**Background**

A rental firm lends orchard machines to fruit growers for a few days at a time. It wants a driverless tracked air-blast sprayer that works along the rows while nobody breathes the spray. Customers are new to the machine. It gets knocked against trunks, left dirty, hosed down hard and moved by trailer every week. Depot staff must be able to change wearing parts with hand tools. It is a middle-priced product, and about 200 are made a year.

**Goals**

- Carry 350 litres of spray liquid.
- Cover trees up to 4 m high in rows 4 m apart, at 2 km/h.
- Travel at 4 km/h or more between blocks.
- Climb, descend and hold on 20 degrees when full, and turn on the spot on level headlands.
- Work 1.4 hours on a charge, without exhaust, since some rows are under nets.
- Stop at once by button, by radio, or when its control fails.

**Constraints**

- At most 2,400 mm long, 1,050 mm wide and 1,450 mm high.
- At most 600 kg empty, for the firm's trailers.
- At least 130 mm of ground clearance over the middle 500 mm, to pass over prunings.
- Four points for lashing. It must also be possible to tow it with a dead battery.
- Supply below 60 V DC at all times, so that depot staff need no high-voltage training.
- Electrical equipment to IP65. Sun, mud, fertiliser and crop chemicals are normal.
- Undrained liquid within ISO 16119-3, and fan guards to ISO 13857.

The maker runs a general machinery shop with cutting, forming, machining, welding, coating and assembly. It buys castings, forgings, mouldings, rubber, springs, electronics and drives from outside suppliers.

The designer's answer:

**1. Loads from the slope and the headland**

My starting budget is 450 kg empty. Adding up the parts gives about 516 kg, an estimate still to be weighed, so the load cases use 866 kg full, or 8,500 N.

- Climbing 20 degrees: 8,500 × (sin 20° + 0.1 cos 20°) = 3,700 N.
- Turning on the spot, with grip of 0.6 and 973 mm of track on the ground: 0.6 × 8,500 × 973 / 4 / 720 = 1,720 N a track, plus 425 N of rolling drag.
- Side load at one end of a track in that turn: 0.6 × 4,250 / 2 = 1,300 N.
- Jolts on the frame: 3 g.

**2. Tank in the middle, fan behind, battery in front**

The liquid changes by 350 kg during work, so it sits over the middle of the tracks. The fan goes to the rear, where the machine drives away from its own spray. The 82 kg battery goes in the nose: 82 × 0.73 m = 60 kg m, against about 62 kg m for the fan group and the gearmotors.

Two side fans with the swept area of one 600 mm rotor would each need about 424 mm, and a second motor, inverter and pair of guards. One fan wins.

**3. The tank is the body's flank**

A separate tank inside a shell needs another set of large mouldings. A 3 mm skin and a 15 mm gap on each side would also cost 36 × 367 × 1,088 mm = 14 litres. So the tank's own 8 mm HDPE wall is the outside. Rotomoulding suits a hollow this size at 200 a year. It asks for round edges (14 mm) and loose tolerances.

- The front bolts clamp the tank and the rear ones slide. Over 1,008 mm and 40 K, HDPE grows about 7 mm, and moulding to 0.5 % can add 5. That uses up the 12 mm ahead of the arch, so the gap must grow.
- A sump 50 mm deep collects the last liquid.

**4. A tube frame with two overhangs**

Two S235 rails, 60 × 40 × 3, stand on cross beams at x = ±230. At the front, 120 kg of nose contents act 497 mm out, and 93 kg of liquid 144 mm out. At 3 g that is 1,075 N m a rail, or 125 MPa on 8,600 mm³, about half of yield; fatigue at the legs' welds is still to be worked out. Bolts that cross the rails and posts run in welded sleeves, so they cannot crush the tube.

**5. Track drive held on both sides**

Each track has its own brushless 3 kW motor and 30:1 planetary reducer, so steering needs no linkage.

| Sprocket torque | Needed | Available |
|---|---|---|
| Climb, 20° | 3,700 / 2 × 0.126 m = 233 N m | 270 rated |
| Turn on the level | 2,145 × 0.126 = 270 N m | 400 peak |
| Hold, 20° | 183 N m | 23 × 30 = 690 brake |

An overhung sprocket would put the whole pull, 400 / 0.126 = 3,200 N at peak, 38 mm out from the reducer's face. A 50 × 80 × 16 bearing in the outer plate shares it. The sprocket sits 226 mm high: at the idler's 200 mm, the brake's yoke would clear the ground by only 123 mm.

**6. Track beams that open from outside**

Each beam is a pair of 8 mm S355 plates tied by eight spacers, with a welded rib outside each plate against side load at the idler. Ten aluminium rollers a side run on stub axles with two sealed 6205 bearings each. They meet the track's horns after 2 mm, before the sprocket and idler do at 4.5 mm, so the rollers steer the track.

Depot staff change them with hand tools, so the bearings' seats on the axles of rollers and idlers are 25 f6. That leaves 10 to 33 µm of play, and the whole wheel slides off with its bearings. A seat of 25 j6 could grip by 19 µm and need a puller. The load on these inner rings stands still, so they may sit loose.

An M20 screw tensions the idler over a 50 mm slide. A recoil spring would protect it from stones, but only 82 mm lie between the screw's block and the fork, and the screw's head, its nut and 40 mm of backward slide take 70 of them. So screw, fork and axle must be checked for a trapped stone.

**7. Moving enough air**

At 2 km/h, a row 4 m wide and 4 m high passes 8.9 m³/s of space. The fan should deliver about 4 m³/s, an estimate still to be tested, which exchanges a little under half. Through a slot of about 0.18 m² it leaves at 22 m/s.

The rotor takes 4.7 kW at 3,000 rpm, or 15 N m. Its 5 kW motor gives 16 N m and drives it directly, with no belt to maintain. Two 10 mm bars between the posts carry the motor, because 3 mm sheet alone is too weak.

**8. Liquid circuit**

Ten swivelling nozzles at 0.8 L/min use 8 L/min at 5 bar, so a tank lasts 44 minutes. The pump gives 25 L/min, and the surplus stirs the tank. At 20 bar it needs 833 W before losses, or 14.5 N m at 550 rpm; its gearmotor is rated 20. The regulator with its relief valve comes first after the pump, so a shut valve downstream cannot trap pressure.

**9. Power, cooling and stopping**

The 51.2 V, 200 Ah pack holds 10.2 kWh. Over 1.4 hours that allows 7.3 kW: 4.7 for the fan's shaft and 2.6 for everything else. The nose is ventilated, so each unit inside is sealed on its own. The fan's inverter reaches about 30 + 11 + 150 W × 0.2 K/W = 71 °C on a 30 °C day.

Two rear buttons, one on the nose, the radio and the computer's watchdog each open the safety relay. That drops the contactor, closes the brakes and shuts the section valves. With rear buttons alone, a person in front would depend on the cameras or the radio. So the third sits in the middle of the nose's top, 155 mm behind its tip, within reach from the front and both sides.

With grip of 0.6 and 0.1 s for the brakes, stopping takes about 220 mm from 4 km/h on the level. Down 20° the machine gains 0.24 m/s before the brakes close, so from 2 km/h it takes about 215 mm. The computer keeps to those speeds, and both stops are to be tested. Wet grass grips less, and 20° alone takes 0.36, so a limit for wet slopes has to be set.
 The cables and hoses that run to the rear lie on two bridges under the tank.

**10. Making**

- Frame, fan housing and track plates: sawn tube and laser-cut steel, welded and powder coated.
- Axles, hubs, spacers and rollers: turned.
- Tank and both arch shells: rotomoulded HDPE.
- Hood, chin, cowl and cheeks: vacuum-formed ABS, trimmed on a router. The tools suit 200 a year.
- Deflector: spun aluminium. Nozzle pipes: bent stainless tube.
- Bought: tracks, gearmotors, pump, valves, fan motor and rotor, guards, battery, inverters, computer and cameras.

**11. Assembly and service**

1. Weld and coat the frame; hang the line filters and intake fan.
2. Build each sprocket with its outer bearing on the bench, then slide it onto the splines.
3. Bolt on the inner plates; add spacers, idlers, outer plates and rollers.
4. Lay on the tracks with the idlers drawn back, then fit the guards.
5. Bolt the loaded pump tray up from below; screw drain valve, suction filter, isolator and charging socket to the battery cradle.
6. Fit the fan housing, pipes, motor, rotor and arch shells.
7. Lower the tank and fit the cowl.
8. Fit inverters, battery and shelf, then slide on hood and chin.

In the depot, two bolts free a track guard, and the line filters are reached from behind. Under its cap, one circlip frees a roller; with the track and the outer plate off, idler and sprocket slide out too. All three are meant as exchange units, which the firm has yet to agree to stock.

**12. Check against the brief**

| Target | Verdict |
|---|---|
| 350 litres | Met by estimate: about 369 to the brim, 363 if moulded 0.5 % short |
| Trees 4 m high, rows 4 m | To be tested |
| 4 km/h | Met: 100 rpm gives 1.32 m/s, 4.7 km/h; the computer limits it to 4 on the level, and the stop from there is to be tested |
| 20° climb, descent and hold; level turn | Met by calculation at a grip of 0.6; wet grass, and descent on a full battery, to be tested |
| 1.4 hours | To be tested, also with an aged pack |
| Stopping | Provided; to be tested |
| Size | Met: 2,115 × 940 × 1,290 mm over buttons, lamps and screw heads, which leaves 285 mm of length for the bumper |
| 600 kg empty | Met by estimate: 516 kg |
| 130 mm clearance | Met: 149 mm under the brake yokes |
| Lashing and towing | Met in number: four eyes, latching brake releases; the eyes' welds need a strength sum |
| Below 60 V | To be tested: charging ends near 58 V, but braking downhill on a full battery feeds current back, so a braking resistor must be added |
| IP65 | To be tested: isolator, valve bank and level sender need their ratings confirmed |
| Sun and chemicals | Not shown: cheeks and deck meshes are bare ABS and need a UV-proof coat; all finishes need a chemical test |
| Knocks against trunks | To be tested: the guards stand 136 mm outside the tank, but the nose's 3 mm ABS needs the bumper |
| ISO 16119-3 | To be tested: about 5 litres expected at 8.5°, 14 allowed |
| ISO 13857 | Met: 7.5 mm gaps, 25 mm to the blades, 20 required |
| Wearing parts by hand tools | Met only if the depots stock exchange units: rollers, idlers and whole sprockets slide off by hand with their bearings. A bare bearing, or the sprocket's ring behind its outer bearing, still needs a workshop's press or puller |
| Middle price | Not costed; quotes are needed |

Weak spots that remain:

- Turning on the spot on the full 20° slope would need about 440 N m, above the drive's peak. Turns belong on the headland.
- On a steep climb much more liquid stays behind: about 39 litres at 25°.
- The fan motor has only 6 % in hand. Its load must be measured, and the blades set flatter if it is too high.
- The chin and the hood must come off to change a fuse.
- The tread's flat is 104 mm wide, so firm soil sees about 42 kPa, more with the grooves counted.

One I don't accept: if the cameras miss a person in front, nothing stops the machine on contact. That protection is missed. Before release, the nose needs a contact bumper that opens the safety relay. It can yield by 285 mm at most, and the longest stop in section 9 takes about 220 mm, but more on wet grass. Its mounting, its force on a leg, its input at the relay and a clear view for the cameras have to be worked out. The model still lacks this bumper.

design.py (build123d, millimetres) builds the pieces and their assembly, and ends with product, the parts list, where each made piece names the folder of its shop programs. Its other words: bodies: what moves as one, the first standing still; joins: how the copies of a body hold; joints: a tree, each at 0 in the pose drawn; couples: gears, screws, belts and cables; followers: pushed along until they touch; rolls: how it runs on the floor; cables: drawn only; order: each copy with the way it comes from, and how far; show: about six seconds of the product at work; along: threaded on before the wire is fixed; carries: the load of its use; yearly: how many are made in a year; spec: the ratings, loads, sizes and flows of such a product; drives: what moves each axis; tools: tool points with their payload. Part 1 of 5:

FILE: design.py
"""Driverless tracked orchard air-blast sprayer. x forward, y left, z up; x = 0 lies between the two cross beams."""
import functools
import math

from build123d import *


UP = (Align.CENTER, Align.CENTER, Align.MIN)
DOWN = (Align.CENTER, Align.CENTER, Align.MAX)
RIGHT, LEFT = -1, 1
SIDES = (RIGHT, LEFT)
CLEAR = {3: 3.4, 4: 4.5, 5: 5.5, 6: 6.6, 8: 9, 10: 11, 12: 13.5}  # ISO 273 medium
PITCH = {3: 0.5, 4: 0.7, 5: 0.8, 6: 1, 8: 1.25, 10: 1.5, 12: 1.75, 20: 2.5}
BREAK = 0.5  # lead-in on turned edges

# ---- Body section, shared by tank and nose
BODY_HALF = 328
FLOOR_HALF, FLOOR_Z = 255, 482
WAIST_Z, SHOULDER_Z = 595, 962
EAVE_HALF, EAVE_Z = 250, 1055
DECK_HALF, DECK_Z = 210, 1070

# ---- Tank
TANK_FRONT, TANK_REAR = 518, -570  # cooled on a fixture to 0.5 %; the gap to the arch takes that and the sun's heat
TANK_WALL, TANK_EDGE = 8, 14
STEP_X, STEP_Z, STEP_LEAN, STEP_ROOT = -455, 968, 12, 12  # the ledge under the cowl
SCOOP_LIP = (316, 972)  # y, z where the shoulder scoop's floor starts
SCOOP_ROOT, SCOOP_TOP = (266, 1006), (254, 1055)
SCOOP_ENDS = ((-365, -212, -238), (392, 276, 296))  # x at lip, root and top
SCOOP_FILLET = 5
FILLER_X, FILLER_HOLE = -58, 250
FILLER_SCREW_CIRCLE, FILLER_SCREWS = 268, 6
TANK_BOLT_X, TANK_BOLT_Y = (-282, 438), 148  # the rear pair slides, the front pair is clamped
TANK_BOLTS = [(x, side * TANK_BOLT_Y) for x in TANK_BOLT_X for side in SIDES]
TANK_INSERT, INSERT_FLANGE = (26, 22), 44  # diameter and length of a blind boss with its nut; it is spin-welded into the floor, like the outlet
DECK_INSERT, DECK_THREAD = (7, 25), (-13, -22.5)  # sealing rivet nuts for an 8 mm wall, above the liquid; the thread lies past the part that upsets
SUMP_RIM, SUMP_FLOOR, SUMP_DEPTH, SUMP_BLEND = (390, 320), (84, 80), 50, 10  # every side falls to the outlet by 11 degrees or more
OUTLET_AT, OUTLET_HOLE, SUMP_Z = (60, -100), 30, FLOOR_Z - SUMP_DEPTH
RETURN_AT, SENDER_AT, PORT_HOLE = (-380, -140), (340, 45), 20
DECK_SCREWS = [(x, side * 140) for x in (110, 295, 480) for side in SIDES]
RING_GAP, GASKET_T = 1.5, 2  # the filler's ring stops on its inserts' heads and squeezes the gasket by a quarter

# ---- Nose
SEAM_X, NOSE_TIP = 530, 1165
NOSE_WALL, NOSE_EDGE, NOSE_DRAFT = 3, 10, 1.5
FLANK_R, FLANK_START, FLANK_ANGLE = 3000, 625, 6.5  # the flanks curve in from the collar
FLANK_CENTRE = (FLANK_START - FLANK_R * math.sin(math.radians(FLANK_ANGLE)), BODY_HALF - 2 - FLANK_R * math.cos(math.radians(FLANK_ANGLE)))
FLANK_PROFILE = [(-700, 400), (-58, 400), (0, 605), (0, SHOULDER_Z), (-150, 1110), (-700, 1110)]  # outward, z
FRONT_R, CHIN_Z = 1200, 775
FRONT_PROFILE = [(-1100, 400), (-55, 400), (0, CHIN_Z), (0, SHOULDER_Z), (-150, 1110), (-1100, 1110)]
NOSE_STOP = Pos(SEAM_X, 0, DECK_Z) * Rot(0, NOSE_DRAFT, 0) * Pos(480, 0)  # the front stop button's place, on the hood's flat top
NUT_HEAD = 1.5  # the shells stand on the heads of their rivet nuts
RAIL_TOP, NOSE_RISE = 480, 10  # the nose's underside and the rails under it climb at this angle
NOSE_RAIL = Plane(origin=(SEAM_X, 0, RAIL_TOP), x_dir=(math.cos(math.radians(NOSE_RISE)), 0, math.sin(math.radians(NOSE_RISE))),
                  z_dir=(-math.sin(math.radians(NOSE_RISE)), 0, math.cos(math.radians(NOSE_RISE))))
NOSE_FLOOR = NOSE_RAIL.offset(NUT_HEAD)
CHIN_SLOPE, CHIN_GAP, CHIN_NOTCH = 42, 1, (125, -280)
CHIN_PLANE = Plane(origin=(NOSE_TIP, 0, CHIN_Z + 12), x_dir=(0, 1, 0), z_dir=(math.sin(math.radians(CHIN_SLOPE)), 0, -math.cos(math.radians(CHIN_SLOPE))))
HOOD_MOUTH = [(500, 187), (905, 187), (1015, 150)]  # x, half width of the opening underneath
RAIL_Y, RIVET_NUT_D = 200, 9
HOOD_BOLTS, CHIN_BOLTS = (60, 310), (440, 500)  # along the nose's floor
HOOD_VENTS, HOOD_VENT = [(x, side * 238) for x in (642, 718, 794) for side in SIDES], (64, 22)  # the cooling air's way out, underneath
CHEEK_WINDOW = [(664, 880), (860, 893), (1012, 884), (1112, 888), (1112, 786), (1022, 762), (925, 640), (664, 632)]  # x, z
CHEEK_FIELD = [(673, 873), (860, 889), (1010, 881), (1012, 756), (923, 644), (673, 640)]
CHEEK_RIM = [(648, 906), (1122, 906), (1122, 774), (950, 620), (648, 620)]
CHEEK_WALL, CHEEK_CREASE_X, CHEEK_CROWN, CHEEK_FALL = 2.35, 889, 3, 3
BOND, TRIM_BOND = 0.2, 0.15  # glue lines inside and outside
LAMP_X, LAMP_Z, LAMP_W, LAMP_H = 1038, 828, 32, 96
CAMERA_Z, CAMERA_BASE, CAMERA_HOLE = 864, 120, 24
BAND_T, BAND_HALF, BAND_Z = 2, 204, (792, 906)
BAND_SPAN = math.degrees(math.asin(BAND_HALF / FRONT_R))
STRIP_T, STRIP_Z, STRIP_LEAD_D = 6, (910, 940), 8

# ---- Arch and cowl
FAN_Z = 880
ARCH_WALL, REAR_ARCH_WALL, ARCH_EDGE = 4, 3, 8
ARCH_SHOULDER_Z, ARCH_CORNER, ARCH_TOP = 1084, (168, 1272), 1290
ARCH_SKIRT = [(BODY_HALF, 620), (304, 480), (250, 398)]  # y, z
ARCH_FRONT, FAN_PLATE_X, SLOT_REAR, ARCH_REAR = -582, -680, -790, -905
FAN_PLATE_T = 3
ARCH_LEG_Z, SLOT_Z, ROOF_FALL = 528, 630, 8  # the rear arch's roof and shoulders fall backward at this angle
ARCH_OPENING = [(284, 400), (284, 1062), (240, 1128), (176, 1190)]
NOTCH_HALF, NOTCH_L, NOTCH_Z, NOTCH_FILLET = (100, 76), 50, 1272, 5  # the ramp in the front arch's crown: half widths at its top and its floor
ARCH_BOLTS = [(side * y, z) for y, z in ((306, 730), (306, 1020), (160, 1232)) for side in SIDES]
SENSOR_Z, SENSOR_W, SENSOR_H = 1244, 142, 28
FAN_D, TIP_GAP, SHROUD_T = 600, 4, 2
SHROUD_R = FAN_D / 2 + TIP_GAP + SHROUD_T
STRUT_D, STRUT_SEAT, STRUT_HOLE, STOP_HATCH, SHROUD_GAP = 16, 18, 22, 50, 2
BORE_WAIST_X, BORE_DRAFT = SLOT_REAR - ARCH_EDGE - 5, 1.5  # the rear arch's bore opens both ways from its waist, where the mould parts
ARCH_DRAINS, ARCH_DRAIN_D = [(x, side * 215) for x in (-870, -720) for side in SIDES], 8
FRONT_ARCH_DRAINS = [((FAN_PLATE_X + ARCH_FRONT) / 2, side * (BODY_HALF + ARCH_OPENING[0][0]) / 2) for side in SIDES]  # under each leg, for what runs in round the camera
STRUTS = [(side * y, z) for y, z in ((282, 1062), (280, 680), (62, 1222)) for side in SIDES]
STOP_AT, STOP_HOLE, GROMMET_HOLE = [(side * 112, 1236) for side in SIDES], 22.5, 12
COWL_X, COWL_WALL, COWL_EDGE, COWL_BOTTOM = -638.5, 2.7, 9, 974
POST_Y, COWL_SCREW_Z, WASHER_T = 125, (1085, 1166), 1.6
COWL_SCREWS = [(side * POST_Y, z) for side in SIDES for z in COWL_SCREW_Z]
BUTTRESS_Y, BUTTRESS_TOP, BUTTRESS_KNEE = (148, 246), (-580, 1156, 1122), (-516, 1026)  # top: x, inner z, outer z
BUTTRESS_BEVEL = ((190, 1151), (256, 1075))  # y, z on the flange
DRUM_HALF, DRUM_R, DRUM_RISE, DRUM_Z = 102, 130, 34, 1082

# ---- Deck, lamps
DECK_T, DECK_PANEL_T, DECK_MARGIN = 4, 2, 16
DECK_PLATE_HALF, DECK_TAIL_R, DECK_TIP_X = (186, 176), 160, 842
MESH_PITCH, MESH_HOLE = (46, 32), (20, 10)  # the panels' diamonds
RING_D, RING_T, LID_THREAD, LID_PITCH, LID_DISH = 286, 5, 232, 6, -14
LENS_FLANGE, LENS_PROUD, LENS_POCKET, LENS_SCREW_Y = (44, 122, 10), 7, (24, 84, 5), 51
LENS_WELL = (28, 116, 6)  # the board is potted in it
LENS_PILOT = (2.5, 8.5)  # for tapping screws 2.9
LAMP_BOARD, BOARD_T = (24, 112), 1.6

# ---- Tracks: w is measured outward from a track's middle
TRACK_Y, TRACK_W, TRACK_T, TRACK_LINKS, CORD = 360, 180, 60, 41, 12
TREAD_CHAMFER, GROOVE_DEPTH, POCKET_DEPTH, HORN = (38, 28), 20, 25, (12, 39, 22)  # horn: from w, to w, height
# The rollers' flanks meet the horns after 2, so they steer the track; sprocket and idler have 4.5 and take no side load
SPROCKET_AT, SPROCKET_R, SPROCKET_TEETH, TOOTH = (-508, 226), 114, 11, (34, 14, 20)  # tooth: root, tip, height
IDLER_AT, IDLER_R, WHEEL_T = (521, 200), 140, 15
IDLER_HOLES, IDLER_HOLE_D, IDLER_HOLE_R, IDLER_HOLE_ANGLE = 5, 68, 86, -48
ROLLER_R, ROLLER_SINK = 75, 0.8  # the rubber gives under the rollers
ROLLER_Z = TRACK_T + ROLLER_R - ROLLER_SINK
ROLLER_X = (-452, -298, -70, 192, 452)
SMALL_ROLLER_R, SMALL_ROLLER_END, SMALL_ROLLER_ANGLE, LOBE_R = 45, 56, -108.5, 19  # under the gearmotor, it carries the inner half of the rear corner
SMALL_ROLLER_AT = (round(ROLLER_X[0] + (ROLLER_R - SMALL_ROLLER_R) * math.cos(math.radians(SMALL_ROLLER_ANGLE)), 1),
                   round(ROLLER_Z + (ROLLER_R - SMALL_ROLLER_R) * math.sin(math.radians(SMALL_ROLLER_ANGLE)), 1))
OUTER_STATIONS = [(x, ROLLER_Z) for x in ROLLER_X]
INNER_STATIONS = [SMALL_ROLLER_AT, *OUTER_STATIONS[1:]]
PLATE_W, PLATE_T = 30, 8  # inner face and thickness of the two plates of a track beam
PLATE_OUT = PLATE_W + PLATE_T
PLATE_TOP, PLATE_BOTTOM, PLATE_NOSE = 312, 100, 574  # the horns pass outside the plates' edges
PLATE_WINDOWS = [(-185, 170, 130, 70), (60, 170, 160, 70), (0, 258, 260, 64)]  # x, z, length, height
BEAM_X, BEAM_Z, BEAM_BOLT = (-230, 230), 262, 48
SPACER_X, SPACER_D = [x + s * BEAM_BOLT for x in BEAM_X for s in SIDES], 25
TAIL_SPACER = (-352, 280)  # ties the plates just ahead of the sprocket
LOW_SPACERS = [(-184, 118), (61, 118), (345, 120)]  # tie the plates' lower edges between the rollers, against the track's side load
SPACERS = [(x, BEAM_Z) for x in SPACER_X] + [TAIL_SPACER, *LOW_SPACERS]
END_BOLT = 80  # the outer pair of an end plate's four bolts; nuts hold them behind the inner plate
END_BOLTS = [(x + s * END_BOLT, BEAM_Z) for x in BEAM_X for s in SIDES]
RIB_OUTLINE, RIB_T = [(150, 0), (545, 0), (545, 8), (330, 45), (240, 45), (150, 8)], 5  # x, height; welded outside each plate, against the idler's side load
INNER_RIB_Z, OUTER_RIB_Z = 219, 240
SPIGOT_D, GEAR_BOLT_CIRCLE = 110, 140  # reducer's face
SPLINES, SPLINE_MINOR, SPLINE_MAJOR, SPLINE_W = 8, 32, 38, 6  # ISO 14, 8 x 32 x 38
SPLINE_SLOT, SPLINE_TOOTH = SPLINE_W + 0.04, SPLINE_W - 0.06  # its sliding fit: slots H11, teeth d10; the hub centres on the minor diameter
HUB_W, HUB_PILOT, HUB_FLANGE, HUB_BOLT_CIRCLE = (-28, 36), 60, (104, 12), 84
HUB_BEARING = (50, 80, 16)  # 6010-2RS in the outer plate: it takes half of the track's pull
HOUSING_SPIGOT, HOUSING_FLANGE, HOUSING_SHOULDER, HOUSING_BOLT_CIRCLE = 90, (136, 12), 74, 118
END_WASHER = (56, 5)
BEARING = (25, 52, 15)  # 6205-2RS
SEAT_PLAY = 0.026  # the middle of 25 f6, for the seats on axles that stand still: rollers and idlers slide off by hand
SEAT_GRIP = 0.016  # mean interference of an N7 seat, for the outer rings in the idlers and the housings
ROLLER_GRIP = 0.024  # the middle of 52 N7: the outer rings turn with the rollers, whose aluminium grows more than they do
RING_GROOVE, SHAFT_GROOVE = (55, 2.15), (23.9, 1.3)  # DIN 472 52 x 2, DIN 471 25 x 1.2
SEAL_D, SHOULDER_BORE = 35, 45  # DIN 3760 35 x 52 x 7
ROLLER_GAP, ROLLER_TREAD, ROLLER_END, ROLLER_HUB_D, BEARING_START = 3, 34, 52, 84, 14
SPINDLE_PILOT, SPINDLE_END, SPINDLE_TAP = (20, 6), 48.5, 27
CAP_D, CAP_T, CAP_SKIRT, CAP_SPIGOT = 120, 2.5, 7, 5
IDLER_SHOULDER, IDLER_PILOT, IDLER_FLANGE, IDLER_BOLT_CIRCLE = 14.6, 70, (108, 10), 90  # shoulder: between the two bearings
IDLER_HUB_HALF, IDLER_SLEEVE_D, IDLER_SHIM_T = IDLER_SHOULDER / 2 + BEARING[2], 32, 1
FORK_W, FORK_T, FORK_H, FORK_REACH, FORK_BACK_T = 23.5, 6, 50, 152, 12
SLIDE_D, SLIDE_PLAY, SLIDE_RANGE = 20, 0.6, (-40, 10)
BLOCK_X, BLOCK_T, BLOCK_H, BLOCK_TAB, TAB_END = 265, 20, 60, 30, PLATE_OUT - 0.5
TENSION_SCREW, WINDOW_Z, WINDOW_L, WINDOW_H, WINDOW_R = 100, 185, 103, 90, 6  # the spanner's window between two rollers; its edges guide the fork
WINDOW_X = BLOCK_X + (BLOCK_T + SLIDE_PLAY) / 2 + PLATE_T + WINDOW_L / 2  # a web of one thickness shuts the block's slot
GUIDE_L, GUIDE_BOTTOM, GUIDE_PLAY = 180, 240, 0.5
SIDE_W, SIDE_T, SIDE_RIM, SIDE_TOP, SIDE_BOLTS = 100, 2, 14, 360, ((-462, 300), (430, 300))
SIDE_POSTS, SIDE_SLOTS = ((-160, 300), (150, 300)), [(x, 312) for x in (-310, -5, 290)]  # posts behind the guard, and slots to weld its field through
SIDE_OUTLINE = [(-540, SIDE_TOP, 58), (-505, 190, 34), (-418, 272, 70), (-290, 272, 90), (-170, 132, 52), (-92, 246, 60), (5, 246, 60), (95, 126, 50),
                (178, 242, 60), (280, 242, 60), (368, 122, 46), (432, 215, 40), (520, 262, 50), (512, SIDE_TOP, 50)]  # x, z, corner radius
FENDER_X, FENDER_T, FENDER_BEND_R = (-365, 480), 2, 6
FENDER_SECTION = [(SIDE_W, 346), (SIDE_W, 380), (58, 414), (-TRACK_W / 2, 414)]  # w, z of its outside

# ---- Frame
TUBE, BEAM_TUBE = (40, 60, 3), (60, 60, 4)  # width, height, wall
TUBE_CORNER = 5
# diameter, wall, length; all but the first two are welded through a tube, so that a bolt doesn't crush it
SLEEVES = {"Side sleeve": (20, 5, SIDE_W - PLATE_OUT), "Guide sleeve": (30, 2, PLATE_W - WHEEL_T / 2 - GUIDE_PLAY),
           "Post sleeve": (16, 2.5, TUBE[0]), "Tray sleeve": (14, 2.5, BEAM_TUBE[1]), "Nose sleeve": (12, 2.5, TUBE[1])}
SLEEVE_HOLE = {name: d + 0.25 for name, (d, _, _) in SLEEVES.items()}
RAIL_BOTTOM, NOSE_RAIL_L = RAIL_TOP - TUBE[1], 540
CROSS_X = (FAN_PLATE_X + TUBE[0] / 2, *BEAM_X, 490)
END_PLATE = (200, 70, 10)
BEAM_HALF = TRACK_Y - PLATE_OUT - END_PLATE[2]
POST_TOP, FAN_BOLT_Z = 1184, (660, 830, 930)
MOTOR_BAR = (40, 10)  # height, thickness; two between the posts carry the fan motor
TRAY_T, TRAY_REAR, TRAY_HALF, TRAY_OPENING = 2, -560, 214, (416, 352)
LUG, LUG_SLOT, TANK_BUSH = (64, 8), (40, 18), (14, 8.5)  # side, thickness; length, width; diameter, length
EYE_D, EYE_HOLE, EYE_T, EYE_DROP, EYE_LAP, REAR_EYE_X, FRONT_EYE_U = 52, 28, 8, 26, 35, -630, 470  # to tow and lash by
BULKHEAD_X, BULKHEAD_T, BULKHEAD_RIM, BULKHEAD_SILL, BULKHEAD_BARS = 521, 3, 45, 605, (725, 860)
FOAM_W, FOAM_LOW, HOOD_FOAM_T, TANK_FOAM_T = 25, 515, 9, 4  # the hood squeezes its tape to 6, the tank to 3
BRIDGE_X, BRIDGE_W, BRIDGE_T, BRIDGE_TOP = (-245, 245), 30, 3, 387.5
CRADLE_Z, CRADLE_T, CRADLE_FRONT, CRADLE_TOP, SKID_ANGLE, SKID_L = 335, 3, 890, 600, 42, 250
CRADLE_HALF = RAIL_Y - TUBE[0] / 2
CRADLE_PROW = [(1064, 497), (1024, 499), (1018, 531), (900, 522)]
SKID = Plane(origin=(CRADLE_FRONT, 0, CRADLE_Z), x_dir=(math.cos(math.radians(SKID_ANGLE)), 0, math.sin(math.radians(SKID_ANGLE))),
             z_dir=(-math.sin(math.radians(SKID_ANGLE)), 0, math.cos(math.radians(SKID_ANGLE))))  # its outside; z points inward
INTAKE_AT, INTAKE_BORE, INTAKE_SLOT, INTAKE_PITCH = (135, -70), 114, 6, 10  # the cooling air's way in, on the skid, far from the spray
CLINCH_HOLE = 8.7  # for a self-clinching nut M6
BEND_R = 4

# ---- Nose's inside
BATTERY_X, BATTERY, PAD_T, PAD_STOP = 727.5, (315, 340, 480), 2.5, 2  # the battery squeezes its pad until it stops on four washers
BATTERY_BOLTS = [(a * 120, b * 130) for a in SIDES for b in SIDES]
HEAT_L, HEAT_T, HEAT_BOTTOM, HEAT_FLANGE, HEAT_BEND_R = 300, 4, 562, 50, 6
HEAT_X, HEAT_BOLT_X, HEAT_BOLT_Z, SHELF_BOLT_Y = 730, (-125, 125), 581, 214
SHELF_Z, SHELF_T, SHELF_PLAN = 838, 4, [(570, 230), (890, 230), (1140, 105)]
INVERTER, INVERTER_BASE, INVERTER_Z = (200, 96, 44), (240, 104, 6), (656, 764)
INVERTER_FINS, INVERTER_FAN = (12, 2.5, 28), (92, 25)  # count, thickness, height; side, depth
POWER_GLAND, MAIN_GLAND = 34, 26  # each power core ends in a lug on a stud, behind a gland
CONTROL_BOX, CONTROL_AT, CONTROL_LID_H = (170, 120, 45), (790, 125), 10
CONTROL_BOARD, CONTROL_HOLES, CONTROL_BOSS_H = (130, 96), [(a * 60, b * 43) for a in SIDES for b in SIDES], 9
CONTROL_LID_SCREWS = [(a * 77, b * 52) for a in SIDES for b in SIDES]
CONTROL_FEET, HEADER_Y = [(a * 40, 0) for a in SIDES], 16
PLUG_H, SHELF_WAY, VENT_BORE = 12, (1070, -88, 50), 76  # way: x, y, diameter of the cables' hole
# name: length, width, height; screw; tapped holes underneath; sockets on top (x, y, diameter)
UNITS = {
    "Main fuse": ((120, 40, 35), 6, [(-40, 0), (40, 0)], [(45, 0, MAIN_GLAND), (-45, 0, MAIN_GLAND), (0, 0, 14)]),
    "Contactor": ((90, 70, 70), 6, [(-30, 0), (30, 0)], [(28, -10, MAIN_GLAND), (-28, -10, MAIN_GLAND), (0, 22, 12)]),
    "Bus bar": ((50, 200, 35), 6, [(0, -70), (0, 70)], [(0, y, MAIN_GLAND) for y in range(-84, 85, 28)]),
    "Converter": ((130, 70, 45), 5, [(-45, 0), (45, 0)], [(-48, 15, 14), (-48, -15, 14), (48, 15, 14), (48, -15, 14)]),
    "Vision computer": ((110, 150, 55), 5, [(0, -55), (0, 55)], [(-35, y, 14) for y in (-54, -18, 18, 54)] + [(35, y, 14) for y in (-18, 54, -54, 18)]),
    "Safety relay": ((100, 56, 80), 4, [(-35, 0), (35, 0)], [(x, -13, 12) for x in (-12, 12, 36)] + [(x, 13, 12) for x in (36, -12, 12)] + [(0, 0, 12)]),
    "Radio receiver": ((70, 50, 25), 4, [(-22, 0), (22, 0)], [(22, 12, 12), (-12, 12, 12), (22, -12, 8)]),
    "Position unit": ((70, 70, 30), 4, [(-22, 0), (22, 0)], [(20, 0, 12), (-15, 0, 8)]),
    "Antenna": ((64, 64, 16), 5, [(0, -20), (0, 20)], [(-23, -23, 8), (-23, 23, 8)]),
    "Nose camera": ((34, 160, 44), 5, [(0, -40), (0, 40)], [(0, 0, 12)]),
    "Vent fan": ((80, 80, 25), 4, [(a * 35.75, b * 35.75) for a in SIDES for b in SIDES], [(35, -26, 7)]),
    "Intake fan": ((120, 120, 38), 4, [(a * 52.5, b * 52.5) for a in SIDES for b in SIDES], [(53, -38, 7)]),
}
FAN_BORES, ANTENNA_MAST, ANTENNA_DOME = {"Vent fan": VENT_BORE, "Intake fan": INTAKE_BORE}, (26, 180), (100, 24)  # diameter, height
SHELF_UNITS = {"Main fuse": (920, -150), "Contactor": (725, -160), "Bus bar": (605, -65), "Converter": (780, -45), "Vision computer": (1010, 20),
               "Safety relay": (630, 95), "Radio receiver": (630, 160), "Position unit": (915, -80), "Nose camera": (1122, 0), "Vent fan": (925, 145),
               "Antenna": (905, 5)}
INVERTER_HOLES = [(a * 111, b * 44) for a in SIDES for b in SIDES]
ISOLATOR_AT, SOCKET_AT = (935, 446), (548, 378)  # x, z on the cradle's left side
ISOLATOR_SCREWS, SOCKET_SCREWS, ISOLATOR_HOLE, SOCKET_HOLE = [(-30, 0), (30, 0)], [(0, -22), (0, 22)], 42, 24

# ---- Pump and plumbing
PUMP_TRAY, PUMP_TRAY_T, PUMP_TRAY_LIP, PUMP_TRAY_BOLT_Y = (510, 340), 3, 28, 125
PUMP_TRAY_Z = BEAM_Z - BEAM_TUBE[1] / 2
PUMP_Y, PUMP_Z, BUFFER_H = 45, 345, 20
PUMP_FEET = [(x, PUMP_Y + side * 55) for x in (-150, 130) for side in SIDES]
BANK_Y, BANK_PITCH, BANK_BORE_Z = -120, 44, 50
BANK_X = [-42 - k * BANK_PITCH for k in range(4)]  # regulator with the relief valve, flow meter, two section valves
BANK_SCREW_Y = (-20, 20)
LINE_FILTER_AT, LINE_FILTER_HEAD, BOWL, LINE_FILTER_SCREW_X = (-605, 60), (66, 46, 56), (40, 90), (-22, 22)  # one for each nozzle pipe, reached from behind
BRACKET, BRACKET_REAR = (100, 58, 3), -675
FILTER_AT, FILTER_D, FILTER_L, FILTER_FOOT_AT, FILTER_SCREW_X = (740, -262, 456), 76, 180, (700, 406), (-17, 17)
DRAIN_AT, DRAIN_SCREWS, COUPLING_AT, COUPLING_D = (778, -238, 372), [(-36, 28), (40, 0)], (822, 300), 76
FOOT_T, FOOT_SCREWS = 9, [(FILTER_FOOT_AT[0] + x, FILTER_FOOT_AT[1]) for x in FILTER_SCREW_X] + [(DRAIN_AT[0] + x, DRAIN_AT[2] + z) for x, z in DRAIN_SCREWS]
SUCTION_Y, SUCTION_Z = -198, (364, 402)  # both suction hoses lie against the cradle, under the rail and 56 from the track

# ---- Fan and nozzles
FAN_FACE = FAN_PLATE_X - FAN_PLATE_T
FAN_PLATE_INSET, FAN_MOTOR_D, FAN_MOTOR_L, FAN_BOLT_CIRCLE, FAN_SHAFT_D, FAN_KEY = 8, 170, 120, 140, 28, (8, 7, 40, 3.3)
IMPELLER_START, IMPELLER_L, BLADES = 142, 56, 9
DEFLECTOR_T, DEFLECTOR_HOLE, DEFLECTOR_SCREW_R = 1.5, 186, 232
DEFLECTOR_CONE = [(100, 0), (212, 104), (242, 104)]  # r, depth of its inside
GUARD_WIRE, GUARD_PITCH = 2, 9.5  # gaps of 7.5, for which ISO 13857 table 4 asks 20 to the blades; both guards keep 25
GUARD_T, GUARD_SPOKES, GUARD_BAR, GUARD_TAB = 3, 12, (2, 10), 22  # spokes and rim are bars on edge
GUARD_R, GUARD_HUB_R, OUTLET_GUARD_R, OUTLET_GUARD_HUB_R = 320, 50, 301, 70
OUTLET_GUARD_CIRCLE, RIM_SCREW_R, RIM_LUG = 120, 288, (20, 6)  # lug: width, thickness
PIPE_D, PIPE_WALL, PIPE_R, PIPE_X, PIPE_SPAN, PIPE_LEG = 21.3, 2, 265, -735, (-68, 70), 45
NOZZLE_ANGLES, NOZZLE_HOLE, NOZZLE_BALL, NOZZLE_AIM = [-24 + 21 * k for k in range(5)], 7, 42, 20
NOZZLE_THREAD, NOZZLE_SEAT, NOZZLE_FLOOR = (13.16, 1.337), 27, 16  # G1/4, ISO 228
FOOT_ANGLES, TAIL_HOLE = (-46, 29), 28
FAN_LEADS = {"motor": (0, FAN_Z, POWER_GLAND + 4), "sensor": (0, SENSOR_Z, 14), "sensor return": (0, 1165, GROMMET_HOLE),
             "right stop": (-60, 1165, GROMMET_HOLE), "left stop": (60, 1165, GROMMET_HOLE)}  # y, z, hole
SENSOR_SCREW_Y = (-30, 30)


# ======== Skin
def both(half, across=0):
    """A closed outline from one half, mirrored in its first coordinate or, with across=1, in its second."""
    return half + [(a, -b) if across else (-a, b) for a, b in half[::-1]]


BODY_SECTION = both([(FLOOR_HALF, FLOOR_Z), (BODY_HALF, WAIST_Z), (BODY_HALF, SHOULDER_Z), (EAVE_HALF, EAVE_Z), (DECK_HALF, DECK_Z)])


def outline(points, inset=0, corner=0):
    """A polygon, moved in by inset, with round corners."""
    area = sum(a[0] * b[1] - a[1] * b[0] for a, b in zip(points, points[1:] + points[:1]))
    with BuildSketch() as flat:
        Polygon(*(points if area > 0 else points[::-1]), align=None)
        if inset:
            offset(amount=-inset, kind=Kind.INTERSECTION, mode=Mode.REPLACE)
        if corner:
            fillet(flat.vertices(), corner)
    return flat.sketch


def grown(core, by):
    """The core with a skin of even thickness, which rounds every outside edge."""
    with BuildPart() as skin:
        add(core)
        offset(amount=by, kind=Kind.ARC)
    return skin.part


def facet(a, b, c, inside):
    """The plane through three points, facing away from a fourth."""
    normal = (Vector(b) - Vector(a)).cross(Vector(c) - Vector(a)).normalized()
    return Plane(origin=a, z_dir=normal if normal.dot(Vector(inside) - Vector(a)) < 0 else -normal)


def faceted(size, centre, facets, inset):
    """A block cut back behind each facet."""
    with BuildPart() as block:
        with Locations(centre):
            Box(*size)
        for plane in facets:
            split(bisect_by=plane.offset(-inset), keep=Keep.BOTTOM)
    return block.part


def scoop():
    """What the left shoulder's scoop takes out of the tank's core."""
    at = lambda x, yz: (x, *yz)
    inside = (0, 300, 1030)
    facets = [facet(at(0, SCOOP_LIP), at(1, SCOOP_LIP), at(0, SCOOP_ROOT), inside), facet(at(0, SCOOP_ROOT), at(1, SCOOP_ROOT), at(0, SCOOP_TOP), inside)]
    facets += [facet(at(lip, SCOOP_LIP), at(root, SCOOP_ROOT), at(top, SCOOP_TOP), inside) for lip, root, top in SCOOP_ENDS]
    return grown(faceted((1100, 200, 250), (0, 300, 1020), facets, SCOOP_FILLET), SCOOP_FILLET + TANK_EDGE)


@functools.cache
def tank_core():
    side = [(TANK_REAR, 400), (TANK_FRONT, 400), (TANK_FRONT, 1100), (STEP_X + STEP_LEAN, 1100), (STEP_X, STEP_Z), (TANK_REAR, STEP_Z)]
    with BuildPart() as core:
        extrude(Plane.YZ * outline(BODY_SECTION, TANK_EDGE), amount=700, both=True)
        with BuildSketch(Plane.XZ) as ledge:
            add(outline(side, TANK_EDGE))
            fillet(ledge.vertices().sort_by_distance((STEP_X, STEP_Z, 0))[0], TANK_EDGE + STEP_ROOT)
        extrude(amount=400, both=True, mode=Mode.INTERSECT)
        add(scoop(), mode=Mode.SUBTRACT)
        add(mirror(scoop(), Plane.XZ, mode=Mode.PRIVATE), mode=Mode.SUBTRACT)
    return core.part


def sump_core():
    """Four sides that fall from the floor to a small flat round the outlet."""
    corners = [(-1, -1), (1, -1), (1, 1), (-1, 1)]
    rim = [(a * SUMP_RIM[0] / 2, b * SUMP_RIM[1] / 2, FLOOR_Z) for a, b in corners]
    flat = [(OUTLET_AT[0] + a * SUMP_FLOOR[0] / 2, OUTLET_AT[1] + b * SUMP_FLOOR[1] / 2, SUMP_Z) for a, b in corners]
    inside = (*OUTLET_AT, FLOOR_Z)
    facets = [facet(*flat[:3], inside), *(facet(rim[k - 1], rim[k], flat[k], inside) for k in range(4))]
    return faceted((SUMP_RIM[0] + 100, SUMP_RIM[1] + 100, 3 * SUMP_DEPTH), (0, 0, FLOOR_Z), facets, TANK_EDGE)


@functools.cache
def tank_skin(inset=0):
    with BuildPart() as core:
        add(tank_core())
        add(sump_core())
        floor = core.faces().filter_by(Plane.XY).filter_by(lambda f: abs(f.center().Z - FLOOR_Z - TANK_EDGE) < 0.1)[0]
        fillet(floor.inner_wires()[0].edges(), SUMP_BLEND + TANK_EDGE)
    return grown(core.part, TANK_EDGE - inset)


RING_SCREWS = [(FILLER_X + p.position.X, p.position.Y) for p in PolarLocations(FILLER_SCREW_CIRCLE / 2, FILLER_SCREWS, 30)]


def make_tank():
    """Rotomoulded spray tank of 350 litres; its wall is the body's flank. Every hole under the liquid is shut by a welded fitting."""
    with BuildPart() as tank:
        add(tank_skin())
        add(tank_skin(TANK_WALL), mode=Mode.SUBTRACT)
        extrude(Plane.XY.offset(DECK_Z) * round_holes({FILLER_HOLE: [(FILLER_X, 0)], DECK_INSERT[0]: RING_SCREWS + DECK_SCREWS}), amount=-2 * TANK_WALL, mode=Mode.SUBTRACT)
        extrude(Plane.XY.offset(FLOOR_Z) * round_holes({PORT_HOLE: [RETURN_AT, SENDER_AT], TANK_INSERT[0]: TANK_BOLTS}), amount=2 * TANK_WALL, mode=Mode.SUBTRACT)
        extrude(Plane.XY.offset(SUMP_Z) * round_holes({OUTLET_HOLE: [OUTLET_AT]}), amount=2 * TANK_WALL, mode=Mode.SUBTRACT)
    return tank.part


@functools.cache
def nose_body(inset):
    """Collar, two flanks and the front, each swept from its own profile."""
    inside, draft = (SEAM_X, 0, CHIN_Z), math.tan(math.radians(NOSE_DRAFT))
    square = [facet((SEAM_X, *a), (SEAM_X, *b), (SEAM_X + 1, *a), inside) for a, b in zip(BODY_SECTION, BODY_SECTION[1:])]
    collar = [Plane(origin=p.origin, z_dir=p.z_dir + Vector(draft, 0, 0)) for p in square]
    with BuildPart() as flank:
        revolve(Plane.YZ.offset(FLANK_CENTRE[0]) * outline([(FLANK_CENTRE[1] + FLANK_R + r, z) for r, z in FLANK_PROFILE], inset), Axis((*FLANK_CENTRE, 0), (0, 0, -1)), 25)
    with BuildPart() as core:
        add(faceted((760, 800, 800), (SEAM_X + 320, 0, CHIN_Z), collar, inset))  # it runs on behind the seam, for the forming tool
        add(flank.part, mode=Mode.INTERSECT)
        add(mirror(flank.part, Plane.XZ, mode=Mode.PRIVATE), mode=Mode.INTERSECT)
        front = Plane.XZ * outline([(NOSE_TIP + r, z) for r, z in FRONT_PROFILE], inset)
        swing = Axis((NOSE_TIP - FRONT_R, 0, 0), (0, 0, 1))
        revolve(front.rotate(swing, -60), swing, 120, mode=Mode.INTERSECT)
        split(bisect_by=NOSE_FLOOR.offset(inset), keep=Keep.TOP)
    return core.part


@functools.cache
def hood_skin(inset=0):
    with BuildPart() as skin:
        add(nose_body(inset))
        split(bisect_by=CHIN_PLANE.offset(-CHIN_GAP - inset), keep=Keep.BOTTOM)
        fillet(skin.edges().filter_by(lambda e: e.center().X > SEAM_X - 50), NOSE_EDGE - inset)
    return skin.part


def hood_mouth():
    return outline(both(HOOD_MOUTH, across=1), corner=20)


def hood_vents():
    with BuildSketch() as flat:
        with Locations(*HOOD_VENTS):
            SlotOverall(*HOOD_VENT)
    return flat.sketch


def cheek_window():
    return outline(CHEEK_WINDOW, corner=12)


def make_hood():
    """Vacuum-formed nose shell, drawn along x and routed."""
    with BuildPart() as hood:
        add(hood_skin())
        add(hood_skin(NOSE_WALL), mode=Mode.SUBTRACT)
        split(bisect_by=Plane.YZ.offset(SEAM_X), keep=Keep.TOP)
        extrude(Plane.XY.offset(400) * hood_mouth(), amount=350, mode=Mode.SUBTRACT)
        extrude(Plane.XY.offset(400) * hood_vents(), amount=160, mode=Mode.SUBTRACT)
        extrude(Plane.XZ * cheek_window(), amount=400, both=True, mode=Mode.SUBTRACT)
        extrude(NOSE_STOP * round_holes({STOP_HOLE: [(0, 0)]}), amount=2 * NOSE_WALL, both=True, mode=Mode.SUBTRACT)
        with BuildSketch(NOSE_FLOOR):
            with Locations(*[(u, side * RAIL_Y) for u in HOOD_BOLTS for side in SIDES]):
                Circle(RIVET_NUT_D / 2)
        extrude(amount=2 * NOSE_WALL, both=True, mode=Mode.SUBTRACT)
        with BuildSketch(Plane.YZ.offset(NOSE_TIP)):
            with Locations(*[(side * CAMERA_BASE / 2, CAMERA_Z) for side in SIDES]):
                Circle(CAMERA_HOLE / 2)
            with Locations((0, sum(STRIP_Z) / 2)):
                Circle(STRIP_LEAD_D / 2)
        extrude(amount=10, both=True, mode=Mode.SUBTRACT)
    return hood.part


@functools.cache
def chin_skin(inset=0):
    """In the chin's own frame: z points forward and down, out of the seam."""
    return grown(CHIN_PLANE.to_local_coords(split(nose_body(NOSE_EDGE), CHIN_PLANE.offset(-30), Keep.TOP, mode=Mode.PRIVATE)), NOSE_EDGE - inset)


CHIN_HOLES = [CHIN_PLANE.location.inverse() * NOSE_FLOOR.location * Pos(u, side * RAIL_Y) for u in CHIN_BOLTS for side in SIDES]


def chin_notch():
    """The isolator's cables pass here."""
    return outline(both([(CHIN_NOTCH[0], -400), CHIN_NOTCH]), corner=20)


def make_chin():
    with BuildPart() as chin:
        add(chin_skin())
        add(chin_skin(NOSE_WALL), mode=Mode.SUBTRACT)
        split(bisect_by=Plane.XY, keep=Keep.TOP)
        extrude(chin_notch(), amount=150, mode=Mode.SUBTRACT)
        with Locations(*CHIN_HOLES):
            Cylinder(RIVET_NUT_D / 2, 4 * NOSE_WALL, mode=Mode.SUBTRACT)
    return chin.part


def flank_plane(x, z, side, depth=0):
    """Tangent to the nose's flank: x runs to the right as seen from outside, y up, z outward."""
    angle = math.asin((x - FLANK_CENTRE[0]) / FLANK_R)
    out = Vector(math.sin(angle), side * math.cos(angle), 0)
    return Plane(origin=Vector(FLANK_CENTRE[0], side * FLANK_CENTRE[1], z) + out * (FLANK_R - depth), x_dir=Vector(0, 0, 1).cross(out), z_dir=out)


def on_cheek(points, side, turn=Rot()):
    """Points (x, z) of the flank, in a cheek's own frame."""
    frame = Plane(flank_plane(CHEEK_CREASE_X, LAMP_Z, side).location * turn)
    return [tuple(round(v) for v in frame.to_local_coords(flank_plane(x, z, side, NOSE_WALL).origin))[:2] for x, z in points]


def cheek_skin(side, inset=0):
    """A flange that follows the hood's inside, and a creased field that fills its window."""
    base, slope = -18, math.tan(math.radians(CHEEK_FALL))
    with BuildPart() as field:
        rim = on_cheek(CHEEK_FIELD, side)
        loft([Plane.XY.offset(z) * outline(rim, inset * math.sqrt(2) + z + 5, 22 - z - inset * math.sqrt(2)) for z in (base, 6)], ruled=True)
        with BuildSketch(Plane.XZ):
            Polygon((-300, -40), (300, -40), (300, CHEEK_CROWN - inset - 300 * slope), (0, CHEEK_CROWN - inset), (-300, CHEEK_CROWN - inset - 300 * slope), align=None)
        extrude(amount=300, both=True, mode=Mode.INTERSECT)
    with BuildPart() as skin:
        with BuildSketch(Plane.XZ):
            with Locations((0, -FLANK_R)):
                Circle(FLANK_R - NOSE_WALL - BOND - inset)
            with Locations((0, -10)):
                Rectangle(580, 60, mode=Mode.INTERSECT)
        extrude(amount=250, both=True)
        add(field.part)
    return skin.part


def cheek_edge(side):
    """The rim and the lamp's window, routed square to the field's rear facet."""
    turn = Rot(0, side * CHEEK_FALL, 0)
    with BuildSketch() as flat:
        add(outline(on_cheek(CHEEK_RIM, side, turn), corner=15))
        with Locations(*on_cheek([(LAMP_X, LAMP_Z)], side, turn)):
            RectangleRounded(LAMP_W + 2, LAMP_H + 1, 4, mode=Mode.SUBTRACT)
    return turn * flat.sketch


def make_right_cheek():
    with BuildPart() as cheek:
        add(cheek_skin(RIGHT))
        add(cheek_skin(RIGHT, CHEEK_WALL), mode=Mode.SUBTRACT)
        extrude(cheek_edge(RIGHT), amount=50, both=True, mode=Mode.INTERSECT)
    return cheek.part


def make_left_cheek():
    with BuildPart() as cheek:
        add(mirror(make_right_cheek(), Plane.YZ, mode=Mode.PRIVATE))
    return cheek.part


def arch_outline(inset=0, corner=0, skirt=ARCH_SKIRT):
    """The arch seen from the front: straight sides, slanted shoulders and a crowned top."""
    half = [*skirt[::-1], (BODY_HALF, ARCH_SHOULDER_Z), ARCH_CORNER]
    with BuildSketch() as flat:
        with BuildLine():
            Polyline(*[(-y, z) for y, z in half[::-1]], *half)
            ThreePointArc(ARCH_CORNER, (0, ARCH_TOP), (-ARCH_CORNER[0], ARCH_CORNER[1]))
        make_face()
        fillet(flat.vertices().filter_by(lambda v: abs(v.Y - ARCH_CORNER[1]) < 1), 70)
        if inset:
            offset(amount=-inset, kind=Kind.INTERSECTION, mode=Mode.REPLACE)
        if corner:
            fillet(flat.vertices().filter_by(lambda v: v.Y < ARCH_SHOULDER_Z + 1), corner)
    return flat.sketch


def crown_notch():
    """What the ramp takes out of the front arch's core."""
    (top, floor), front = NOTCH_HALF, FAN_PLATE_X + NOTCH_L
    inside = (FAN_PLATE_X, 0, ARCH_TOP)
    facets = [facet((FAN_PLATE_X, -floor, NOTCH_Z), (FAN_PLATE_X, floor, NOTCH_Z), (front, 0, ARCH_TOP - 4), inside)]
    facets += [facet((FAN_PLATE_X, side * floor, NOTCH_Z), (FAN_PLATE_X, side * top, ARCH_TOP), (front, side * floor, ARCH_TOP), inside) for side in SIDES]
    return grown(faceted((240, 400, 120), inside, facets, NOTCH_FILLET), NOTCH_FILLET + ARCH_EDGE)


@functools.cache
def front_arch_skin(inset=0):
    with BuildPart() as core:
        with BuildSketch(Plane.YZ.offset(FAN_PLATE_X + NUT_HEAD + ARCH_EDGE)):
            add(arch_outline(ARCH_EDGE, skirt=[(BODY_HALF, ARCH_LEG_Z)]))
            add(outline(both(ARCH_OPENING), -ARCH_EDGE, 50), mode=Mode.SUBTRACT)
        extrude(amount=ARCH_FRONT - FAN_PLATE_X - NUT_HEAD - 2 * ARCH_EDGE)
        add(crown_notch(), mode=Mode.SUBTRACT)
    return grown(core.part, ARCH_EDGE - inset)


def sensor_window():
    with BuildSketch() as flat:
        with Locations((0, SENSOR_Z)):
            RectangleRounded(SENSOR_W + 2, SENSOR_H + 2, 5)
    return flat.sketch


def make_front_arch():
    with BuildPart() as arch:
        add(front_arch_skin())
        add(front_arch_skin(ARCH_WALL), mode=Mode.SUBTRACT)
        extrude(Plane.YZ.offset(FAN_PLATE_X) * sensor_window(), amount=110, mode=Mode.SUBTRACT)
        with BuildSketch(Plane.YZ.offset(FAN_PLATE_X)):
            with Locations(*ARCH_BOLTS):
                Circle(RIVET_NUT_D / 2)
        extrude(amount=ARCH_EDGE, mode=Mode.SUBTRACT)
        extrude(Plane.XY.offset(ARCH_LEG_Z) * round_holes({ARCH_DRAIN_D: FRONT_ARCH_DRAINS}), amount=2 * ARCH_WALL, mode=Mode.SUBTRACT)
    return arch.part


@functools.cache
def rear_arch_skin(inset=0):
    """A hollow ring round the fan, with a foot that shuts the slot from below."""
    foot_x = FAN_PLATE_X - FAN_PLATE_T - 1
    with BuildPart() as core:
        extrude(Plane.YZ.offset(ARCH_REAR + ARCH_EDGE) * arch_outline(ARCH_EDGE, skirt=ARCH_SKIRT), amount=foot_x - ARCH_REAR - 2 * ARCH_EDGE)
        roof = Plane.YZ.offset(SLOT_REAR) * arch_outline(ARCH_EDGE, skirt=[(BODY_HALF, 200)])
        extrude(roof, amount=150, dir=(1, 0, math.tan(math.radians(ROOF_FALL))), both=True, mode=Mode.INTERSECT)
        with BuildSketch(Plane.XZ) as slot:
            with Locations((SLOT_REAR - ARCH_EDGE, SLOT_Z - ARCH_EDGE)):
                Rectangle(300, 800, align=(Align.MIN, Align.MIN))
            fillet(slot.vertices(), ARCH_EDGE + 5)
        extrude(amount=400, both=True, mode=Mode.SUBTRACT)
        with BuildSketch(Plane.XZ) as bore:
            waist, flare = SHROUD_R + SHROUD_GAP + ARCH_EDGE, 200 * math.tan(math.radians(BORE_DRAFT))
            with Locations((BORE_WAIST_X, FAN_Z)):
                Polygon((-200, 0), (200, 0), (200, waist + flare), (0, waist), (-200, waist + flare), align=None)
            fillet(bore.vertices().sort_by_distance((BORE_WAIST_X, FAN_Z + waist, 0))[0], 100)
        revolve(axis=Axis((0, 0, FAN_Z), (1, 0, 0)), mode=Mode.SUBTRACT)
    return grown(core.part, ARCH_EDGE - inset)


def make_rear_arch():
    with BuildPart() as arch:
        add(rear_arch_skin())
        add(rear_arch_skin(REAR_ARCH_WALL), mode=Mode.SUBTRACT)
        with BuildSketch(Plane.YZ.offset(ARCH_REAR)):
            with Locations(*STRUTS):
                Circle(STRUT_SEAT / 2)  # the struts pass through, so that the guard's screws clamp steel on steel
            with Locations(*STOP_AT):
                Circle(STOP_HOLE / 2)
        extrude(amount=2 * REAR_ARCH_WALL, mode=Mode.SUBTRACT)
        with BuildSketch(Plane.YZ.offset(SLOT_REAR)):
            with Locations(*STRUTS):
                Circle(STRUT_HOLE / 2)
            with Locations(*STOP_AT):
                Circle(STOP_HATCH / 2)
        extrude(amount=-2 * REAR_ARCH_WALL, mode=Mode.SUBTRACT)
        extrude(Plane.XY.offset(ARCH_SKIRT[-1][1]) * round_holes({ARCH_DRAIN_D: ARCH_DRAINS}), amount=2 * REAR_ARCH_WALL, mode=Mode.SUBTRACT)
    return arch.part


def buttress_core(side):
    """In the cowl's frame: x to the left, y up, z forward from its flange."""
    at = lambda x, y, z: (side * y, z, x - COWL_X)
    (inner, outer), (top_x, inner_z, outer_z), (knee_x, knee_z) = BUTTRESS_Y, BUTTRESS_TOP, BUTTRESS_KNEE
    inside, lean = at(top_x - 20, (inner + outer) / 2, knee_z), 10
    facets = [facet(at(top_x, inner, inner_z), at(top_x, outer, outer_z), at(knee_x, outer, knee_z), inside),
              facet(at(top_x, inner, inner_z), at(top_x, outer, outer_z), at(COWL_X, inner, inner_z + lean), inside),
              facet(at(knee_x, inner, knee_z), at(knee_x, outer, knee_z), at(knee_x, outer, COWL_BOTTOM), inside),
              facet(at(knee_x, inner + lean, knee_z), at(knee_x, inner + lean, inner_z), at(COWL_X, inner - lean / 2, knee_z), inside),
              facet(at(knee_x, outer, knee_z), at(knee_x, outer, inner_z), at(COWL_X, outer + lean, knee_z), inside),
              facet(at(knee_x, inner, COWL_BOTTOM + 2.5 * lean), at(knee_x, outer, COWL_BOTTOM + 2.5 * lean), at(COWL_X, outer, COWL_BOTTOM + 1.6 * lean), inside)]
    (y0, z0), (y1, z1) = BUTTRESS_BEVEL
    facets.append(facet(at(COWL_X, y0, z0), at(COWL_X, y1, z1), at(knee_x, y1 - 1.5 * lean, z1 - lean), inside))
    return faceted((200, 300, 160), (side * 200, 1080, 60), facets, COWL_EDGE)


@functools.cache
def cowl_skin(inset=0):
    """A flange with two buttresses and a drum between them."""
    with BuildPart() as drum:
        with Locations((0, DRUM_Z, DRUM_RISE - DRUM_R)):
            Cylinder(DRUM_R - inset, 2 * DRUM_HALF + 40, rotation=(0, 90, 0))
        for side in SIDES:
            split(bisect_by=Plane(origin=(side * DRUM_HALF, 0, DRUM_RISE), z_dir=(side * 4, 0, 1)).offset(-inset), keep=Keep.BOTTOM)
        split(bisect_by=Plane.XY.offset(-20), keep=Keep.TOP)
        fillet(drum.edges().filter_by(lambda e: e.center().Z > 0), COWL_EDGE - inset)
    with BuildPart() as skin:
        with Locations((0, 1080, COWL_WALL - inset)):
            Box(640, 290, 40, align=DOWN)
        add(drum.part)
        for side in SIDES:
            add(grown(buttress_core(side), COWL_EDGE - inset))
        fillet([e for w in skin.faces().filter_by(Plane.XY).sort_by(SortBy.AREA)[-2].inner_wires() for e in w.edges()], 3 + inset)
    return skin.part


def cowl_edge():
    return outline(both([(ARCH_OPENING[0][0], COWL_BOTTOM - 3), *ARCH_OPENING[1:]]), 3, 8)


def make_cowl():
    with BuildPart() as cowl:
        add(cowl_skin())
        add(cowl_skin(COWL_WALL), mode=Mode.SUBTRACT)
        extrude(cowl_edge(), amount=200, mode=Mode.INTERSECT)
        with Locations(*COWL_SCREWS):
            Cylinder(CLEAR[6] / 2, 10, mode=Mode.SUBTRACT)
    return cowl.part


# ======== Deck, front band, lamps
def tank_deck_outline(inset=0):
    wide, narrow = DECK_PLATE_HALF
    with BuildSketch() as flat:
        add(outline(both([(FILLER_X - 45, 0.94 * DECK_TAIL_R), (FILLER_X + 60, wide), (TANK_FRONT + 100, narrow)], across=1), inset))
        with Locations((FILLER_X, 0)):
            Circle(DECK_TAIL_R - inset)
        with Locations((TANK_FRONT - 2, 0)):
            Rectangle(300, 500, align=(Align.MIN, Align.CENTER), mode=Mode.SUBTRACT)
    return flat.sketch


def nose_deck_outline(inset=0):
    """From the seam to a round tip: a side arc, the tip, and a side arc."""
    half, length = DECK_PLATE_HALF[1] - inset, DECK_TIP_X - SEAM_X - 2.2 * inset
    with BuildSketch() as flat:
        with BuildLine():
            side = TangentArc((1, -half), (0.84 * length, -0.58 * half), tangent=(1, -0.02))
            TangentArc(side @ 1, (0.84 * length, 0.58 * half), tangent=(0.16 * length * 2 * 0.58 * half, (0.58 * half) ** 2 - (0.16 * length) ** 2))
            TangentArc((1, half), (0.84 * length, 0.58 * half), tangent=(1, 0.02))
            Line((1, half), (1, -half))
        make_face()
    return flat.sketch


def mesh(face, keep_clear=()):
    """Staggered diamonds, wherever one fits whole."""
    box, (px, py), (a, b) = face.bounding_box(), MESH_PITCH, MESH_HOLE
    spots = [((i + j % 2 / 2) * px, j * py / 2) for i in range(int(box.min.X // px), int(box.max.X // px) + 1) for j in range(-12, 13)]
    spots = [(x, y) for x, y in spots if all(face.is_inside((x + u, y + v)) for u, v in ((a - 3, 0), (3 - a, 0), (0, b + 3), (0, -b - 3)))]
    with BuildSketch() as flat:
        with Locations(*[s for s in spots if all(math.dist(s, c) > a for c in keep_clear)]):
            Polygon((a / 2, 0), (0, b / 2), (-a / 2, 0), (0, -b / 2), align=None)
    return flat.sketch


def make_tank_deck():
    with BuildPart() as plate:
        with BuildSketch():
            add(tank_deck_outline())
            with Locations((FILLER_X, 0)):
                Circle(RING_D / 2 + 1, mode=Mode.SUBTRACT)
            with Locations(*DECK_SCREWS):
                Circle(CLEAR[5] / 2, mode=Mode.SUBTRACT)
        extrude(amount=DECK_T)
    return plate.part

def make_tank_mesh():
    with BuildPart() as panel:
        with BuildSketch() as flat:
            add(tank_deck_outline(DECK_MARGIN))
            with Locations((FILLER_X, 0)):
                Circle(RING_D / 2 + 2, mode=Mode.SUBTRACT)
                Rectangle(300, 500, align=(Align.MAX, Align.CENTER), mode=Mode.SUBTRACT)
            add(mesh(flat.face(), DECK_SCREWS), mode=Mode.SUBTRACT)
            with Locations(*DECK_SCREWS):
                Circle(CLEAR[10] / 2, mode=Mode.SUBTRACT)
        extrude(amount=DECK_PANEL_T)
    return panel.part


def make_nose_deck():
    with BuildPart() as plate:
        extrude(nose_deck_outline(), amount=DECK_T, dir=(0, 0, 1))
    return plate.part


def make_nose_mesh():
    with BuildPart() as panel:
        with BuildSketch() as flat:
            add(nose_deck_outline(DECK_MARGIN))
            add(mesh(flat.face()), mode=Mode.SUBTRACT)
        extrude(amount=DECK_PANEL_T)
    return panel.part


def front_strip(thickness, heights):
    """A strip that lies on the nose's curved front; the origin is on the curve's axis."""
    with BuildPart() as strip:
        section = Plane.XZ * outline([(FRONT_R, heights[0]), (FRONT_R + thickness, heights[0]), (FRONT_R + thickness, heights[1]), (FRONT_R, heights[1])])
        revolve(section.rotate(Axis.Z, -BAND_SPAN), Axis.Z, 2 * BAND_SPAN)
    return strip.part


def make_front_band():
    """Smoked window in front of the cameras."""
    return front_strip(BAND_T, BAND_Z)


def lens_well():
    with BuildSketch() as flat:
        RectangleRounded(*LENS_WELL[:2], 4)
    return flat.sketch


def make_lamp_lens():
    with BuildPart() as lens:
        with BuildSketch():
            RectangleRounded(*LENS_FLANGE[:2], 4)
        extrude(amount=-LENS_FLANGE[2] - LENS_WELL[2])
        extrude(Plane.XY.offset(-LENS_FLANGE[2]) * lens_well(), amount=-LENS_WELL[2], mode=Mode.SUBTRACT)
        with BuildSketch():
            RectangleRounded(LAMP_W, LAMP_H, 4)
        extrude(amount=LENS_PROUD)
        with BuildSketch(Plane.XY.offset(-LENS_FLANGE[2])):
            RectangleRounded(*LENS_POCKET[:2], 5)  # room for the diodes
        extrude(amount=LENS_POCKET[2], mode=Mode.SUBTRACT)
        with Locations(*[(0, side * LENS_SCREW_Y, -LENS_FLANGE[2]) for side in SIDES]):
            Cylinder(LENS_PILOT[0] / 2, LENS_PILOT[1], align=UP, mode=Mode.SUBTRACT)
    return lens.part


def make_lamp_board():
    return plate(LAMP_BOARD, BOARD_T, {3.2: [(0, side * LENS_SCREW_Y) for side in SIDES]}, corner=0)


def make_lamp_potting():
    """Poured over the board, its screws and its lead; z = 0 is the well's floor."""
    with BuildPart() as part:
        extrude(lens_well(), amount=-LENS_WELL[2])
        Box(*LAMP_BOARD, BOARD_T, align=DOWN, mode=Mode.SUBTRACT)
        extrude(round_holes({PAN[2.9][0]: [(0, side * LENS_SCREW_Y) for side in SIDES]}), amount=-BOARD_T - PAN[2.9][1], mode=Mode.SUBTRACT)
        Cylinder(LEAD_D / 2, LENS_WELL[2], align=DOWN, mode=Mode.SUBTRACT)
    return part.part


def make_control_board():
    return plate(CONTROL_BOARD, BOARD_T, {3.2: CONTROL_HOLES}, corner=0)


# ======== Running gear
def plate(size, thickness, holes, corner=6):
    """A rectangle about the origin with round holes: {diameter: places}."""
    with BuildPart() as part:
        with BuildSketch():
            RectangleRounded(*size, corner) if corner else Rectangle(*size)
            add(round_holes(holes), mode=Mode.SUBTRACT)
        extrude(amount=thickness)
    return part.part


def round_holes(holes):
    """Round holes as a sketch: {diameter: places}."""
    with BuildSketch() as flat:
        for d, places in holes.items():
            with Locations(*places):
                Circle(d / 2)
    return flat.sketch


def ring_of(count, diameter, start=0, about=(0, 0)):
    return [(about[0] + diameter / 2 * math.cos(a), about[1] + diameter / 2 * math.sin(a)) for a in (math.radians(start + 360 * k / count) for k in range(count))]


def turned(profile):
    """A solid of revolution about z from its half section (r, z)."""
    with BuildPart() as part:
        revolve(Plane.XZ * outline(profile), Axis.Z)
    return part.part


def broken(r, z, dr, dz, by=BREAK):
    """A chamfered corner at (r, z) as two points, first the one on the end face; dr and dz point into the metal."""
    return [(r + dr * by, z), (r, z + dz * by)]


def beam_plate(stations):
    """What both plates of a track beam share; drawn in x, z."""
    rear_r, (sx, sz), (ix, iz) = PLATE_TOP - SPROCKET_AT[1], SPROCKET_AT, IDLER_AT
    back_x = ix - FORK_REACH - FORK_BACK_T / 2
    travel, middle = SLIDE_RANGE[1] - SLIDE_RANGE[0], sum(SLIDE_RANGE) / 2
    with BuildSketch() as flat:
        add(outline([(sx, PLATE_TOP), (sx, PLATE_BOTTOM + 26), (sx + 26, PLATE_BOTTOM), (ix, PLATE_BOTTOM), (PLATE_NOSE, iz - 40), (PLATE_NOSE, iz + 40), (ix - 30, PLATE_TOP)]))
        with Locations(SPROCKET_AT):
            Circle(rear_r)
        with Locations(*stations):
            Circle(LOBE_R)
        with Locations((ix + middle, iz)):
            SlotOverall(travel + SLIDE_D, SLIDE_D + SLIDE_PLAY, mode=Mode.SUBTRACT)  # its ends stop the idler's axle
        with Locations((back_x + middle, iz)):
            Rectangle(travel + FORK_BACK_T + 2, SLIDE_D + SLIDE_PLAY, mode=Mode.SUBTRACT)
        with Locations((BLOCK_X, iz)):
            Rectangle(BLOCK_T + SLIDE_PLAY, BLOCK_TAB + SLIDE_PLAY, mode=Mode.SUBTRACT)
        for x, z, length, height in PLATE_WINDOWS:
            with Locations((x, z)):
                RectangleRounded(length, height, 20, mode=Mode.SUBTRACT)
        add(round_holes({SPINDLE_PILOT[0]: stations, CLEAR[12]: SPACERS}), mode=Mode.SUBTRACT)
    return flat.sketch


def make_inner_plate():
    with BuildPart() as part:
        with BuildSketch():
            add(beam_plate(INNER_STATIONS))
            add(round_holes({CLEAR[12]: END_BOLTS}), mode=Mode.SUBTRACT)
            add(round_holes({SPIGOT_D + 0.3: [SPROCKET_AT], CLEAR[10]: ring_of(6, GEAR_BOLT_CIRCLE, 30, SPROCKET_AT)}), mode=Mode.SUBTRACT)  # the reducer's 110 spigot centres here, within 0.15
        extrude(amount=PLATE_T)
    return part.part


HOUSING_BOLTS = ring_of(3, HOUSING_BOLT_CIRCLE)


def make_outer_plate():
    with BuildPart() as part:
        with BuildSketch():
            add(beam_plate(OUTER_STATIONS))
            add(round_holes({8: SIDE_BOLTS}), mode=Mode.SUBTRACT)
            with Locations(SPROCKET_AT):
                add(round_holes({HOUSING_SPIGOT + 1: [(0, 0)], CLEAR[8]: HOUSING_BOLTS}), mode=Mode.SUBTRACT)
            with Locations((WINDOW_X, WINDOW_Z)):
                RectangleRounded(WINDOW_L, WINDOW_H, WINDOW_R, mode=Mode.SUBTRACT)  # with the guard off, a spanner swings 60 degrees on the tension screw and its nut here
        extrude(amount=PLATE_T)
    return part.part


def make_beam_rib():
    with BuildPart() as part:
        extrude(outline(RIB_OUTLINE), amount=RIB_T / 2, both=True)
    return part.part
